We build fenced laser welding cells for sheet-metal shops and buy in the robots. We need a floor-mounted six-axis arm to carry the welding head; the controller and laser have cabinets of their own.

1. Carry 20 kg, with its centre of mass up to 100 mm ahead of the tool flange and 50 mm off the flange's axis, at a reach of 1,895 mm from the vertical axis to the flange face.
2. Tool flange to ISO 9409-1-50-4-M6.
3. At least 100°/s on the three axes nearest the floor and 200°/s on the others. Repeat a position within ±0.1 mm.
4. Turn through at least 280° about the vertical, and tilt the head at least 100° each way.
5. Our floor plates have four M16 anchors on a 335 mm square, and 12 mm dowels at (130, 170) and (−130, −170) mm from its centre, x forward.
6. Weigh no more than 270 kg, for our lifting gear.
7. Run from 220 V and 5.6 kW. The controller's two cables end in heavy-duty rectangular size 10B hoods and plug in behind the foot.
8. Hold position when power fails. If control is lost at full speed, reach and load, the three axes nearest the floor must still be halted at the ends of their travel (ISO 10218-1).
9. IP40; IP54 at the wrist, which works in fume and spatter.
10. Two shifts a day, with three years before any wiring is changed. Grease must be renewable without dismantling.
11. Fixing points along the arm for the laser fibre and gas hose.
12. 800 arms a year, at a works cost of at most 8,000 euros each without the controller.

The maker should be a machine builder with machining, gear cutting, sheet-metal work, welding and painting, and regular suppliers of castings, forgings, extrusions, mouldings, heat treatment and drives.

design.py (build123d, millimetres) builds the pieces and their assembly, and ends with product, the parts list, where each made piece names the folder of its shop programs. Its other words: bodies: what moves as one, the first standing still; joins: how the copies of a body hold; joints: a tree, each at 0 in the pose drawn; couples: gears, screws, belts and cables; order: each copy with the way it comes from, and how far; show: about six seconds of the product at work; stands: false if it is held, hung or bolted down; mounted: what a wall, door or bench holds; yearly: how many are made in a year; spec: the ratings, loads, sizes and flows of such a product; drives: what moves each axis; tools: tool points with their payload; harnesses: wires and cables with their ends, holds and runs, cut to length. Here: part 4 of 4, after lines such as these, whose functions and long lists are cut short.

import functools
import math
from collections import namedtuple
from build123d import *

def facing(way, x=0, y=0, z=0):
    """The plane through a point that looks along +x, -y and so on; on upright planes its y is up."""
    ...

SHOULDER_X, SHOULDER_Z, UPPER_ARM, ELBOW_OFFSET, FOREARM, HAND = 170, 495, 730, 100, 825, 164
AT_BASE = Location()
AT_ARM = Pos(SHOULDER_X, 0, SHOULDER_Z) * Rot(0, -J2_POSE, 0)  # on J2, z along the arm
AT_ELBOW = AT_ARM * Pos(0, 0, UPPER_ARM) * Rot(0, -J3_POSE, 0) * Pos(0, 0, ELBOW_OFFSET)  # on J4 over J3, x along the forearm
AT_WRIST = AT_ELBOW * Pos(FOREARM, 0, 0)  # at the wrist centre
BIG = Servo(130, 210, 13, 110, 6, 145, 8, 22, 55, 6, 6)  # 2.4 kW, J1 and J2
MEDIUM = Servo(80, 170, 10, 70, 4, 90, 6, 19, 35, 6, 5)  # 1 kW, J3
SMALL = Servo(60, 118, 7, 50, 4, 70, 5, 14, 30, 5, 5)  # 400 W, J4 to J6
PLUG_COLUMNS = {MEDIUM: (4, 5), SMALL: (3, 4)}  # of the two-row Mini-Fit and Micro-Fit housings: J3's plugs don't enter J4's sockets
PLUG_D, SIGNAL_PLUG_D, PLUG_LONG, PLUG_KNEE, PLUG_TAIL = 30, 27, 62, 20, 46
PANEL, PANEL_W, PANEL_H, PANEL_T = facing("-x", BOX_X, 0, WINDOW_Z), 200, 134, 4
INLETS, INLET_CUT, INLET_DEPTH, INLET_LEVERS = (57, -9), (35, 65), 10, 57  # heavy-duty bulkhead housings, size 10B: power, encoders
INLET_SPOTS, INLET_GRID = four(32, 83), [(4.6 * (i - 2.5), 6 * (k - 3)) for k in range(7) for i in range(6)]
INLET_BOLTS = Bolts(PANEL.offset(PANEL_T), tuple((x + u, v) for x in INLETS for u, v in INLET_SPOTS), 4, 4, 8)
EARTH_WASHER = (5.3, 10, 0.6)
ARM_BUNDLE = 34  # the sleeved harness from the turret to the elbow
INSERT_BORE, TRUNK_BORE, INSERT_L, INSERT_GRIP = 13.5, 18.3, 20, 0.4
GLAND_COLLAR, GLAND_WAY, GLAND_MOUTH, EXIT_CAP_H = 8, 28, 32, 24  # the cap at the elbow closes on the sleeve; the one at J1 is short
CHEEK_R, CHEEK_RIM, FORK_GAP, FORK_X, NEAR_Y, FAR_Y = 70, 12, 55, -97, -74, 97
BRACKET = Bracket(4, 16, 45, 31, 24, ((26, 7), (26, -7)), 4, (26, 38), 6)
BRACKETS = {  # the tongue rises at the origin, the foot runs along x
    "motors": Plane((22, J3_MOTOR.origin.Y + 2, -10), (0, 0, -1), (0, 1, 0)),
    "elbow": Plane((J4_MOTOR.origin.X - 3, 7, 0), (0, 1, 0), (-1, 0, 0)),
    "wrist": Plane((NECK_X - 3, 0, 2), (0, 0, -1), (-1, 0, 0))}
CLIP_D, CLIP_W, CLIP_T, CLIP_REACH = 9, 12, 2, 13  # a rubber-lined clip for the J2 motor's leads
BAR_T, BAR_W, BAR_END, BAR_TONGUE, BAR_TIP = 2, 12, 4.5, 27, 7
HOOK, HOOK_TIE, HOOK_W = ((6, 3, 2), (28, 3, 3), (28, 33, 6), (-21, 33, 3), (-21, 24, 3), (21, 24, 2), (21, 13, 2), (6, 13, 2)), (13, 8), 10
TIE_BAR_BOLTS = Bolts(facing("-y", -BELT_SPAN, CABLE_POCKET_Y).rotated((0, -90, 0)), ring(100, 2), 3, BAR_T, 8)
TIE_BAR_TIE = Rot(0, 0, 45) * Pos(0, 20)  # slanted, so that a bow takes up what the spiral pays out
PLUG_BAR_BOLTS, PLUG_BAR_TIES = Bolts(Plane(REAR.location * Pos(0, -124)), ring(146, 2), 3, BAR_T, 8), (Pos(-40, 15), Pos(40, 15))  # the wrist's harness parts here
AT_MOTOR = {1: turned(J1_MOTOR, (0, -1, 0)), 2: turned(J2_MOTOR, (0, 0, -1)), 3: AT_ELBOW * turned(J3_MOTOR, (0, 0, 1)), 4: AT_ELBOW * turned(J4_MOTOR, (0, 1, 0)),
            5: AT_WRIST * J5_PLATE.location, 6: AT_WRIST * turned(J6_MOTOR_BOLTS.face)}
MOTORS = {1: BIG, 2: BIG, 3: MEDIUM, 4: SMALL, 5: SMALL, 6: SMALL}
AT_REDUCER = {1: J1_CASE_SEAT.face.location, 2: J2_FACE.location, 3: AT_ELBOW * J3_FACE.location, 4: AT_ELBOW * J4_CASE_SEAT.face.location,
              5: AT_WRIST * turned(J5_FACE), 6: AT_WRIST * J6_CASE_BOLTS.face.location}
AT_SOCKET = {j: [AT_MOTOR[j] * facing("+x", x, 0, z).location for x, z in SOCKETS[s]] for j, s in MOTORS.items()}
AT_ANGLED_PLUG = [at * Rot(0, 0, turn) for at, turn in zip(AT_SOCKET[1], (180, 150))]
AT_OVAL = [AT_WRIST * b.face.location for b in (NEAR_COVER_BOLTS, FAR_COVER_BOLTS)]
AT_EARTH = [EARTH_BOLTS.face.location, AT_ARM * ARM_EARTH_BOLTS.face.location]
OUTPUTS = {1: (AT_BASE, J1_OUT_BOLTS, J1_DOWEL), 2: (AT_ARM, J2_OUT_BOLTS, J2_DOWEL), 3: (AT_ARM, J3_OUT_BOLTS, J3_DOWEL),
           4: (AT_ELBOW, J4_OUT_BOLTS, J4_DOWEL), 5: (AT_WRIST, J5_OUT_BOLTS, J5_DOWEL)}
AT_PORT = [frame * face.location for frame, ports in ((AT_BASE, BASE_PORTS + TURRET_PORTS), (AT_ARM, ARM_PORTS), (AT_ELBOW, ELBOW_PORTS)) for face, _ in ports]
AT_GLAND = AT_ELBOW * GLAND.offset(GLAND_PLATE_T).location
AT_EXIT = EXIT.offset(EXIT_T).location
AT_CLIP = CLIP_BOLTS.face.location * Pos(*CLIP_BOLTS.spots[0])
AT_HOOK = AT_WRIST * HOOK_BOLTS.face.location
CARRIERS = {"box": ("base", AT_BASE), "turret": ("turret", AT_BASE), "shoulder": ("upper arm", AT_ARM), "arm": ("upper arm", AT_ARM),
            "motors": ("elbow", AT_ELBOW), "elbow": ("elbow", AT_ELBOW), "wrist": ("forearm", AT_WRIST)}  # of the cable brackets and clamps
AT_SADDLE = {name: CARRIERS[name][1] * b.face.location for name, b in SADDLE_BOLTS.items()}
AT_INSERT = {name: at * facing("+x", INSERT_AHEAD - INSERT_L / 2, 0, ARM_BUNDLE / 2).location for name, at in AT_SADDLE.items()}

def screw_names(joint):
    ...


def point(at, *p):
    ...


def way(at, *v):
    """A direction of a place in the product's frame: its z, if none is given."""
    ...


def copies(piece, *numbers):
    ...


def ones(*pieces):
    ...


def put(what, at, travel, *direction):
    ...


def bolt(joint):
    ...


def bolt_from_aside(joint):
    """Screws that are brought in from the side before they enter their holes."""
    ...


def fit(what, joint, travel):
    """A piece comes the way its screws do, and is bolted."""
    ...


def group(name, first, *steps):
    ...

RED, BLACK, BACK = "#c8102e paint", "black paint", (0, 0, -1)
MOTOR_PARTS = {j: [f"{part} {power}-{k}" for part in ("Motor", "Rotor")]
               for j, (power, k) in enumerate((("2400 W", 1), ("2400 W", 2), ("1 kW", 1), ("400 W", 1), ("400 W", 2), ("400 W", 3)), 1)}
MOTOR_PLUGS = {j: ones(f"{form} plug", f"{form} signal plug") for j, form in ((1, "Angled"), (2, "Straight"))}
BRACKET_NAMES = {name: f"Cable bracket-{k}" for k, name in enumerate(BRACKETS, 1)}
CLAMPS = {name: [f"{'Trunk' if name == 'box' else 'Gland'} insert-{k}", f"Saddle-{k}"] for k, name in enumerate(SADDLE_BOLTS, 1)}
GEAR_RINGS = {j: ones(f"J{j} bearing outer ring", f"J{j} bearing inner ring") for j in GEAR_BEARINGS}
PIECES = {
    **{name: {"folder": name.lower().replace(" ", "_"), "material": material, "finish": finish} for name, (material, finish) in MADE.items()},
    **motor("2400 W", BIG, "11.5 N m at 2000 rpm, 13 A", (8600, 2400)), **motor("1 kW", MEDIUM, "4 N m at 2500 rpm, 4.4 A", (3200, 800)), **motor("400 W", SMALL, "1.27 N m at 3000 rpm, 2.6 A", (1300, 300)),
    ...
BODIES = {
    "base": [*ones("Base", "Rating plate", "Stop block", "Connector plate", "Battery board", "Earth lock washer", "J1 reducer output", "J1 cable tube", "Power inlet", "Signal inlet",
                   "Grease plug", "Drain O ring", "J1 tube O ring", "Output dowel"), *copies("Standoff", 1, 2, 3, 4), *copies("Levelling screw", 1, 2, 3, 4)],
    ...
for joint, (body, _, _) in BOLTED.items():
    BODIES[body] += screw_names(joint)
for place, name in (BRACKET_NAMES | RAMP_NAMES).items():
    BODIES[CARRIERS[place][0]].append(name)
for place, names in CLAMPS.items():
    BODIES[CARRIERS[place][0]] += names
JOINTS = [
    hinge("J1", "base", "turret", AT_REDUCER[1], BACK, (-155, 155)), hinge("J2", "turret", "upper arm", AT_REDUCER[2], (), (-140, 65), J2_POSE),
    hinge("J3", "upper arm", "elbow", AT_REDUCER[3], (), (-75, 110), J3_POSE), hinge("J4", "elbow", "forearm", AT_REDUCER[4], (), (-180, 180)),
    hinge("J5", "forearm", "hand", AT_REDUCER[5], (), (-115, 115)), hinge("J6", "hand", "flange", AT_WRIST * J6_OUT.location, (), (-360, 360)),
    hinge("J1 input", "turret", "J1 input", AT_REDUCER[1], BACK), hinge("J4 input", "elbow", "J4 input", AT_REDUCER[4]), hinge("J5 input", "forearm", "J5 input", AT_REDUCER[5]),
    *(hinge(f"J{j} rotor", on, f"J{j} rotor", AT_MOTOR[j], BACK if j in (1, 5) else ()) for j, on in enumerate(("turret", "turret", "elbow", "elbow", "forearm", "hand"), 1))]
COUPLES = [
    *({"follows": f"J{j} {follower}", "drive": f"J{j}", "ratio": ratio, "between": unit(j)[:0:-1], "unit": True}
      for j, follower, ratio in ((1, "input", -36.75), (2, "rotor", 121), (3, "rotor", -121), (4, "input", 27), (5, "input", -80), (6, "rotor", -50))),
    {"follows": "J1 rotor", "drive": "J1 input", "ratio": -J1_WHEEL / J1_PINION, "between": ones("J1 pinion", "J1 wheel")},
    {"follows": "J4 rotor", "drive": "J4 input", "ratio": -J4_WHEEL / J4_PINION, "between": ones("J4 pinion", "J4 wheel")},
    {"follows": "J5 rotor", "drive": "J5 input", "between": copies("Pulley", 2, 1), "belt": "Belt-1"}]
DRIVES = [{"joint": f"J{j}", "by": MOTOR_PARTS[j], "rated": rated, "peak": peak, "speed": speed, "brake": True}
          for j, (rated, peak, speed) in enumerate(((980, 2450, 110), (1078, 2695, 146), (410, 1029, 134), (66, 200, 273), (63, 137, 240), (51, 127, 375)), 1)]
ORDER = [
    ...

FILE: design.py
    group("J6 drive", "J6 adapter-1", *fit("@J6 motor", "J6 motor", 35), put("J6 reducer input-1", AT_MOTOR[6], 30), *fit("Washer 5x20-2", "J6 input", 10),
          *fit("@J6 reducer", "J6 case", 35), *fit("@seal cap", "cap", 10), *fit("Tool flange-1", "flange", 30)),
    group("wrist", "Wrist fork-1", *fit(BRACKET_NAMES["wrist"], "wrist bracket", 10), bolt("wrist boss"), put("Tilt housing-1", AT_REDUCER[6], 135),
          *fit("@J5 reducer", "J5 case", 65), bolt("J5 output"), *fit("@trunnion", "trunnion", 30),
          put(copies("Dowel", 2, 3), AT_REDUCER[6], 12), *fit("@J6 drive", "adapter", 125), *fit("@J5 motor", "J5 plate", 145),
          *fit("Trunnion bracket-1", "hand bracket", 20), *fit("Tie bar-1", "tie bar", 15),
          {"put": ["Belt-1"], "in_place": "wound"}),  # the endless belt is slipped over the flanges with the motor slid inward, then tensioned
    group("gland", "Gland plate-1", put("Gland-1", AT_REDUCER[3], 15), put("Gland nut-1", AT_REDUCER[3], 12, *BACK)), *fit("@gland", "gland", 15),
    # The harness comes with the glands' caps threaded on; the slit inserts are clipped round it at its marks.
    put("Trunk insert-2", AT_EXIT, 22), put("Exit cap-1", AT_EXIT, 12), put("Gland insert-1", AT_GLAND, 22), put("Gland cap-1", AT_GLAND, 12),
    *(step for name, (insert, saddle) in CLAMPS.items() for step in (put(insert, AT_SADDLE[name], 20), *fit(saddle, f"{name} saddle", 38))),
    *fit("Lead clip-1", "lead clip", 15),
    put("@wrist", AT_REDUCER[4], 55), *bolt_from_aside("neck"),
    *(put(f"Grease plug-{k}", at, 18) for k, at in enumerate(AT_PORT, 1)),
    group("connector plate", "Connector plate-1", put(copies("Standoff", 1, 2, 3, 4), PANEL.location, 12), *fit(ones("Power inlet", "Signal inlet"), "inlets", 20), *fit("Battery board-1", "board", 10)),
    *fit("@connector plate", "panel", 40), *fit("Rear cover-1", "rear cover", 45), *fit("Side cover-1", "side cover", 40),
    put("Cover gasket-1", AT_OVAL[0], 20), *fit("Wrist cover-1", "near cover", 25), put("Cover gasket-2", AT_OVAL[1], 20), *fit("Wrist cover-2", "far cover", 25)]


# All supplies come from the controller, which has their fuses and whose stop circuit cuts the drives and drops the brakes.
#   Power inlet, six contacts an axis: U, V, W at 220 V from that axis' amplifier (13, 13, 4.4, 2.6, 2.6 and 2.6 A, three times that at peak),
#       earth, and the brake's 24 V from its relay (0.9, 0.9, 0.5, 0.3, 0.3 and 0.3 A); J1 and J2 have the 16 A pins.
#       Base and upper arm have earth screws of their own; the other links are earthed through the motors that they carry.
#   Signal inlet, six contacts an axis: the encoder's 5 V pair (0.15 A) and its RS-485 pair, each with its screen.
#   Battery board: 3.6 V from two fused cells, 65 uA to each encoder in a third screened pair.
#       This screen is joined to the supply pair's at the encoder and is not listed as a core
# Through J1 and J4 the fine-stranded wires and thin pairs lie loose and greased in a slack sleeve, so that each twists by itself; at each insert they are dry.
# The wrist is wired on the bench; its four plugs pass the J4 tube one by one and meet the arm's harness under the elbow's rear cover.
# The runs in the base hang clear of the floor and let the connector plate fold down for a change of cells;
# those to the J5 motor let it be drawn out before it is unplugged.
# One length of loose cloth runs from the turret's saddle into the elbow: each saddle pinches it on an insert, and it is gathered through the gland's.
SLEEVE, GATHERED, J1_SLEEVE, J4_SLEEVE = f"sleeve {ARM_BUNDLE - 2}", "sleeve", "sleeve 19", "sleeve 10"
JACKET = "shrink"  # adhesive-lined, with a boot over the fork: it covers all that lies outside from J1's gland to the plugs and into the sleeve
LEADS = {BIG: ("2.5 mm2", 13, 0.9), MEDIUM: ("0.75 mm2", 4.4, 0.5), SMALL: ("0.5 mm2", 2.6, 0.3)}  # phase wire, its amps, the brake's amps
M23_POLES = (1, 2, 6, 3, 4, 5)  # of U, V, W, earth and the brake in an M23 power plug 5 + PE: the third is its leading earth contact, bonded to the shell
ARM_PAIRS, WRIST_PAIRS = ((0.14, 3), (0.08, 2.7), (0.08, 2.7)), ((0.08, 2),) * 3  # mm2 and diameter for supply, data and battery; the wrist's have thin FEP jackets
PLUGS = {s: (f"Mini-Fit 2x{power}", f"Micro-Fit 2x{signal}") for s, (power, signal) in PLUG_COLUMNS.items()}
KINDS, WRIST_AXES = ("motor", "encoder"), (5, 6)
AT_PLUG_BAR = AT_ELBOW * PLUG_BAR_BOLTS.face.location
LOW, HIGH = BRACKET.notches
SPIRAL_Y = NEAR_Y - 6


def inlet_end(k, contacts):
    at = INLET_BOLTS.face.location * Pos(INLETS[k], 0, -INLET_DEPTH)
    return {"on": ("Power inlet-1", "Signal inlet-1")[k], "by": "ferrule", "at": point(at), "out": way(at, *BACK), "row": way(at, 1, 0, 0),
            "pins": {str(n + 1): point(at, *INLET_GRID[n], 0) for n in range(contacts)}}


def motor_end(j, k):
    at, end = AT_SOCKET[j][k], {"on": MOTOR_PARTS[j][0], "keyed": f"plug and socket are labelled J{j}; neighbouring motors differ in their poles, or one's leads are too short for the other"}
    if MOTORS[j] is not BIG:
        return {**end, "by": PLUGS[MOTORS[j]][k], "at": point(at), "out": way(at), "row": way(at, 1, 0, 0)}
    tail = AT_ANGLED_PLUG[k] * facing("+x", PLUG_TAIL, 0, PLUG_KNEE).location if j == 1 else at * Pos(0, 0, PLUG_LONG)
    return {**end, "drawn": MOTOR_PLUGS[j][k], "by": ("M23 6", "M23 12")[k], "at": point(tail), "out": way(tail)}


def motor_ends(*axes):
    return {f"{kind} {j}": motor_end(j, k) for j in axes for k, kind in enumerate(KINDS)}


def inline_ends(side, other):
    """One half of the four plug pairs in the elbow."""
    return {f"{kind} {j} pair": {"body": "elbow", "by": PLUGS[SMALL][k], "mates": f"{other}.{kind} {j} pair", "after": "@wrist", "keyed": "J5's housings are white, J6's black",
                                 "at": point(AT_PLUG_BAR, 0, (74, 54)[k], z), "out": way(AT_PLUG_BAR, side, 0, 0), "row": way(AT_PLUG_BAR, 0, 1, 0)}
            for j, z in zip(WRIST_AXES, (-15, 4)) for k, kind in enumerate(KINDS)}


def earth_end(k, *out):
    at = AT_EARTH[k]
    return {"on": f"Earth lock washer-{k + 1}", "by": "ring M5", "at": point(at, 0, 0, EARTH_WASHER[2]), "out": way(at, *out), "row": way(at)}


def tie(place, x, z, *along):
    at = CARRIERS[place][1] * BRACKETS[place].location
    return {"tie": BRACKET_NAMES[place], "at": point(at, x, 0, z), "along": way(at, *along)}


def grip(by, at, z, after):
    return {"by": by, "at": point(at, 0, 0, z), "along": way(at), "after": after}


def clamp(place):
    """A saddle on the sleeve, just behind its insert."""
    return grip(CLAMPS[place][1], AT_INSERT[place], -4, CLAMPS[place][1])


def bar_tie(name, at, z):
    return {"tie": name, "at": point(at, 0, 0, z), "along": way(at, 0, 1, 0)}


def run(start, length, end, at=AT_BASE, points=(), cover="braid"):
    return {"via": [start, length, *(point(at, *p) for p in points), end], **({"cover": cover} if cover else {})}


def motor_wires(j, start, first, end):
    size, amps, brake = LEADS[MOTORS[j]]
    wires = (("U", f"{size} brown", amps), ("V", f"{size} black", amps), ("W", f"{size} grey", amps), ("PE", f"{size} green-yellow", 0),
             ("BRK+", "AWG24 red", brake), ("BRK-", "AWG24 blue", brake))
    poles = M23_POLES if MOTORS[j] is BIG else range(1, 7)
    return [[net if net == "PE" else f"{net}{j}", f"{start}.{first + n}", f"{end}.{poles[n - 1]}", f"{wire} PTFE flex", a] for n, (net, wire, a) in enumerate(wires, 1)]


def encoder_cables(j, sizes, signal, first, battery, cell, end):
    """Three screened pairs to pins 1 to 8: supply and data from the pins after first, the battery from those after cell."""
    pairs = ((signal, first, 0, ((f"5V_{j}", "red", 0.15), (f"0V_{j}", "black", 0.15), ("SCREEN", "screen", 0))),
             (signal, first + 3, 3, ((f"SD+{j}", "blue", 0.05), (f"SD-{j}", "violet", 0.05), ("SCREEN", "screen", 0))),
             (battery, cell, 6, ((f"VB{j}", "orange", 0.001), ("GND", "white", 0.001))))
    return [{"kind": f"2x{mm2} screened robot cable", "d": d, "from": start, "to": end,
             "cores": [[net, str(a + n), str(b + n), colour, amps] for n, (net, colour, amps) in enumerate(cores, 1)]} for (start, a, b, cores), (mm2, d) in zip(pairs, sizes)]


def last_end(kind, j):
    """Where the arm's harness ends for an axis."""
    return f"{kind} {j}" + " pair" * (j in WRIST_AXES)


HARNESSES = [{
    "name": "Arm", "after": "@gland",
    "ends": {"power": inlet_end(0, 38), "signal": inlet_end(1, 36), "battery": {"board": "Battery board-1", "ref": "J1"},
             "earth": earth_end(0, 1, 0, 0), "arm earth": earth_end(1, 3, 1, 0), **motor_ends(1, 2, 3, 4), **inline_ends(-1, "Wrist")},
    "holds": {"box": grip("Trunk insert-1", AT_INSERT["box"], INSERT_L / 2, "Saddle-1"), "exit": grip("Trunk insert-2", AT_EXIT, INSERT_L / 2, "Exit cap-1"),
              "fork": {"at": point(AT_EXIT, 0, 0, EXIT_CAP_H + 8), "along": way(AT_EXIT)},
              "leads": grip("Lead clip-1", AT_CLIP * facing("+y", -CLIP_REACH, 0, CLIP_D / 2 + CLIP_T).location, 0, "Lead clip-1"),
              "turret": clamp("turret"), "shoulder": clamp("shoulder"), "arm": clamp("arm"),
              "cuff": grip("Gland cap-1", AT_GLAND, INSERT_L + 6, "Gland cap-1"), "gland": grip("Gland insert-1", AT_GLAND, INSERT_L / 2, "Gland cap-1"),
              "motors": tie("motors", -8, LOW), "bar": bar_tie("Plug bar-1", AT_PLUG_BAR * PLUG_BAR_TIES[0], -6)},
    "runs": [run("power", 215, "box", AT_BASE, ((-196, -57, 70), (-178, -36, 34), (-152, -14, 72), (-128, -4, 112))),
             run("signal", 205, "box", AT_BASE, ((-198, 9, 70), (-178, 14, 34), (-152, 5, 72), (-128, 0, 112))),
             run("battery", 180, "box", AT_BASE, ((-176, 50, 30), (-150, 20, 72), (-128, 5, 112))),
             ["box", 135, [-118, -10, 118], [-112, -38, 116], [-92, -50, 122], [-98, -63, 134], "earth"],
             run("shoulder", 150, "arm earth", AT_ARM, ((12, -98, 82), (42, -90, 66), (48, -84, 30))),
             run("box", 420, "exit", AT_BASE, ((-68, 0, 82), (-56, 0, 48), (-30, 0, 30), (-4, 0, 52), (0, 0, 150), (0, 0, 280)), J1_SLEEVE),
             run("exit", 22, "fork", cover=JACKET),
             run("fork", 125, "motor 1", cover=JACKET), run("fork", 160, "encoder 1", cover=JACKET),
             run("fork", 104, "leads", AT_BASE, ((3, 17, 356), (9, 42, 332)), JACKET),
             run("leads", 235, "motor 2", AT_BASE, ((50, 128, 308), (125, 165, 302)), JACKET),
             run("leads", 280, "encoder 2", AT_BASE, ((50, 165, 305), (125, 232, 302)), JACKET),
             run("fork", 90, "turret", AT_BASE, ((0, -20, 374),), JACKET),
             run("turret", 460, "shoulder", AT_BASE, ((4, -134, 366), (30, -196, 378), (82, -230, 406), (132, -220, 444), (158, -176, 484), (153, -127, 521)), SLEEVE),
             run("shoulder", 666, "arm", AT_ARM, ((0, -99, 80), (0, -112, 120), (0, -154, 250), (0, -170, 420), (0, -160, 610), (0, -158, 650), (0, -165, 678)), SLEEVE),
             run("arm", 420, "cuff", AT_ARM, ((-4, -218, 726), (-6, -276, 722), (28, -314, 730), (78, -280, 762), (116, -208, 792)), SLEEVE),
             run("cuff", 16, "gland", cover=GATHERED),
             run("gland", 138, "motors"),
             run("motors", 110, "motor 3", AT_ELBOW, ((8, 50, -5),)), run("motors", 142, "encoder 3", AT_ELBOW, ((8, 75, -5),)),
             run("motors", 147, "motor 4", AT_ELBOW, ((40, 40, 0), (70, 64, 26), (78, 66, 50))),
             run("motors", 140, "encoder 4", AT_ELBOW, ((32, 36, 4), (52, 62, 26), (60, 62, 52))),
             run("motors", 155, "bar", AT_ELBOW, ((12, 25, -8), (-20, 42, -14), (-45, 41, 10))),
             *(run("bar", (78, 62)[k], f"{kind} {j} pair", cover=None) for j in WRIST_AXES for k, kind in enumerate(KINDS))],
    "wires": [["PE", "power.37", "earth.1", "2.5 mm2 green-yellow"], ["PE", "power.38", "arm earth.1", "1.5 mm2 green-yellow PTFE flex"],
              *(wire for j in MOTORS for wire in motor_wires(j, "power", 6 * (j - 1), last_end("motor", j)))],
    "cables": [cable for j in MOTORS for cable in encoder_cables(j, ARM_PAIRS, "signal", 6 * (j - 1), "battery", 2 * (j - 1), last_end("encoder", j))]}, {
    "name": "Wrist", "after": screw_names("adapter")[0],
    "ends": {**motor_ends(*WRIST_AXES), **inline_ends(1, "Arm")},
    "holds": {"bar": {**bar_tie("Plug bar-1", AT_PLUG_BAR * PLUG_BAR_TIES[1], -6), "after": "@wrist"}, "elbow": {**tie("elbow", -6, HIGH), "after": "@wrist"},
              "wrist": tie("wrist", -6, LOW),
              "cheek": {**bar_tie("Tie bar-1", AT_WRIST * TIE_BAR_BOLTS.face.location * TIE_BAR_TIE, BAR_T + 4.5), "after": "Tie bar-1"},
              "hand": {"tie": "Trunnion bracket-1", "at": point(AT_HOOK, *HOOK_TIE, BAR_T + 4.5), "along": way(AT_HOOK, 1, 0, 0),
                       "after": "Trunnion bracket-1"}},
    "runs": [*(run("bar", (78, 62)[k], f"{kind} {j} pair", cover=None) for j in WRIST_AXES for k, kind in enumerate(KINDS)),
             run("bar", 225, "elbow", AT_ELBOW, ((-46, -32, 5), (-20, -18, -30), (25, -8, -34), (65, 0, -12))),
             run("elbow", 445, "wrist", cover=J4_SLEEVE),
             run("wrist", 195, "motor 5", AT_WRIST, ((-228, 6, 10), (-204, 26, 24), (-202, 42, 0), (-212, 26, -20), (-222, 14, -6))),
             run("wrist", 195, "encoder 5", AT_WRIST, ((-228, 2, 14), (-198, 14, 28), (-194, 34, 4), (-206, 14, -24), (-220, -2, -10))),
             run("wrist", 165, "cheek", AT_WRIST, ((-225, -8, 3), (-198, -42, -10), (-170, -68, -12))),
             run("cheek", 260, "hand", AT_WRIST, [(x, SPIRAL_Y, z) for x, z in ((-108, 28), (-75, 10), (-45, -14), (-12, -30), (19, -24), (34, 3), (19, 24))]),
             run("hand", 40, "motor 6"), run("hand", 45, "encoder 6", cover=None)],
    "wires": [wire for j in WRIST_AXES for wire in motor_wires(j, f"motor {j} pair", 0, f"motor {j}")],
    "cables": [cable for j in WRIST_AXES for cable in encoder_cables(j, WRIST_PAIRS, f"encoder {j} pair", 0, f"encoder {j} pair", 6, f"encoder {j}")]}]


product = {
    "name": "Six-axis laser welding robot arm",
    "yearly": 800,
    "pieces": PIECES,
    "bodies": BODIES,
    # Dowels (m6 in H7) and the self-clinching standoffs are drawn at their holes' size, and the sealant on the wrist's flanges is not listed
    "joins": [["Rating plate-1", "Base-1", "glue"], *([name, "Connector plate-1", "press"] for name in copies("Standoff", 1, 2, 3, 4)),
              *([*ones(a, b), "press"] for a, b in (("J1 cable tube", "J1 reducer output"), ("J4 cable tube", "J4 reducer output"), ("J1 lip seal", "Turret"),
                                                    ("J2 lip seal", "Turret"), ("J3 lip seal", "Elbow housing"), ("J4 lip seal", "Elbow housing"), ("J6 lip seal", "Seal cap"),
                                                    ("Bearing inner ring", "Trunnion"), ("Dowel", "Forearm"), ("Flange dowel", "J6 reducer output"))),
              *([name, "Turret-1", "press"] for name in ("Stop pin-1", *copies("Stop dowel", 1, 2))),
              *([rings[1], f"J{j} reducer input-1", "press"] for j, rings in GEAR_RINGS.items()), *([*pair, "clamp"] for pair in CLAMPS.values()),
              *([name, "Tilt housing-1", "press"] for name in copies("Dowel", 2, 3)),
              *([f"{'Output dowel' if j < 4 else 'Dowel'}-{j}", f"J{j} reducer output-1", "press"] for j in OUTPUTS)],
    "joints": JOINTS,
    "couples": COUPLES,
    "drives": DRIVES,
    "tools": [{"on": "Tool flange-1", "at": point(AT_WRIST, HAND, 0, 0), "payload_kg": 20}],
    "harnesses": HARNESSES,
    "order": ORDER,
    "show": [{"move": {"J1": -35, "J2": -62, "J3": 52, "J4": 0, "J5": -69, "J6": -35}, "seconds": 1.6},
             {"move": {"J1": 0, "J2": -43, "J3": 27, "J4": 0, "J5": -63, "J6": 0}, "seconds": 1, "steady": True},
             {"move": {"J1": 35, "J2": -62, "J3": 52, "J4": 0, "J5": -69, "J6": 35}, "seconds": 1, "steady": True},
             {"move": {"J1": 60, "J2": -35, "J3": 55, "J4": 90, "J5": 60, "J6": 180}, "seconds": 1.2},
             {"move": {"J1": 0, "J2": 0, "J3": 0, "J4": 0, "J5": 0, "J6": 0}, "seconds": 1.4}],
    "stands": False,
    "mounted": ["Base-1"],  # on four M16 anchors, inside a fenced cell; it is lifted there folded, by a sling round the elbow
    "spec": {"grams": 230000, "volts": 220, "watts": 5600, "ip": 40, "mates": [["Tool flange-1", "PCD 50"], ["Base-1", "holes 335"]]}}
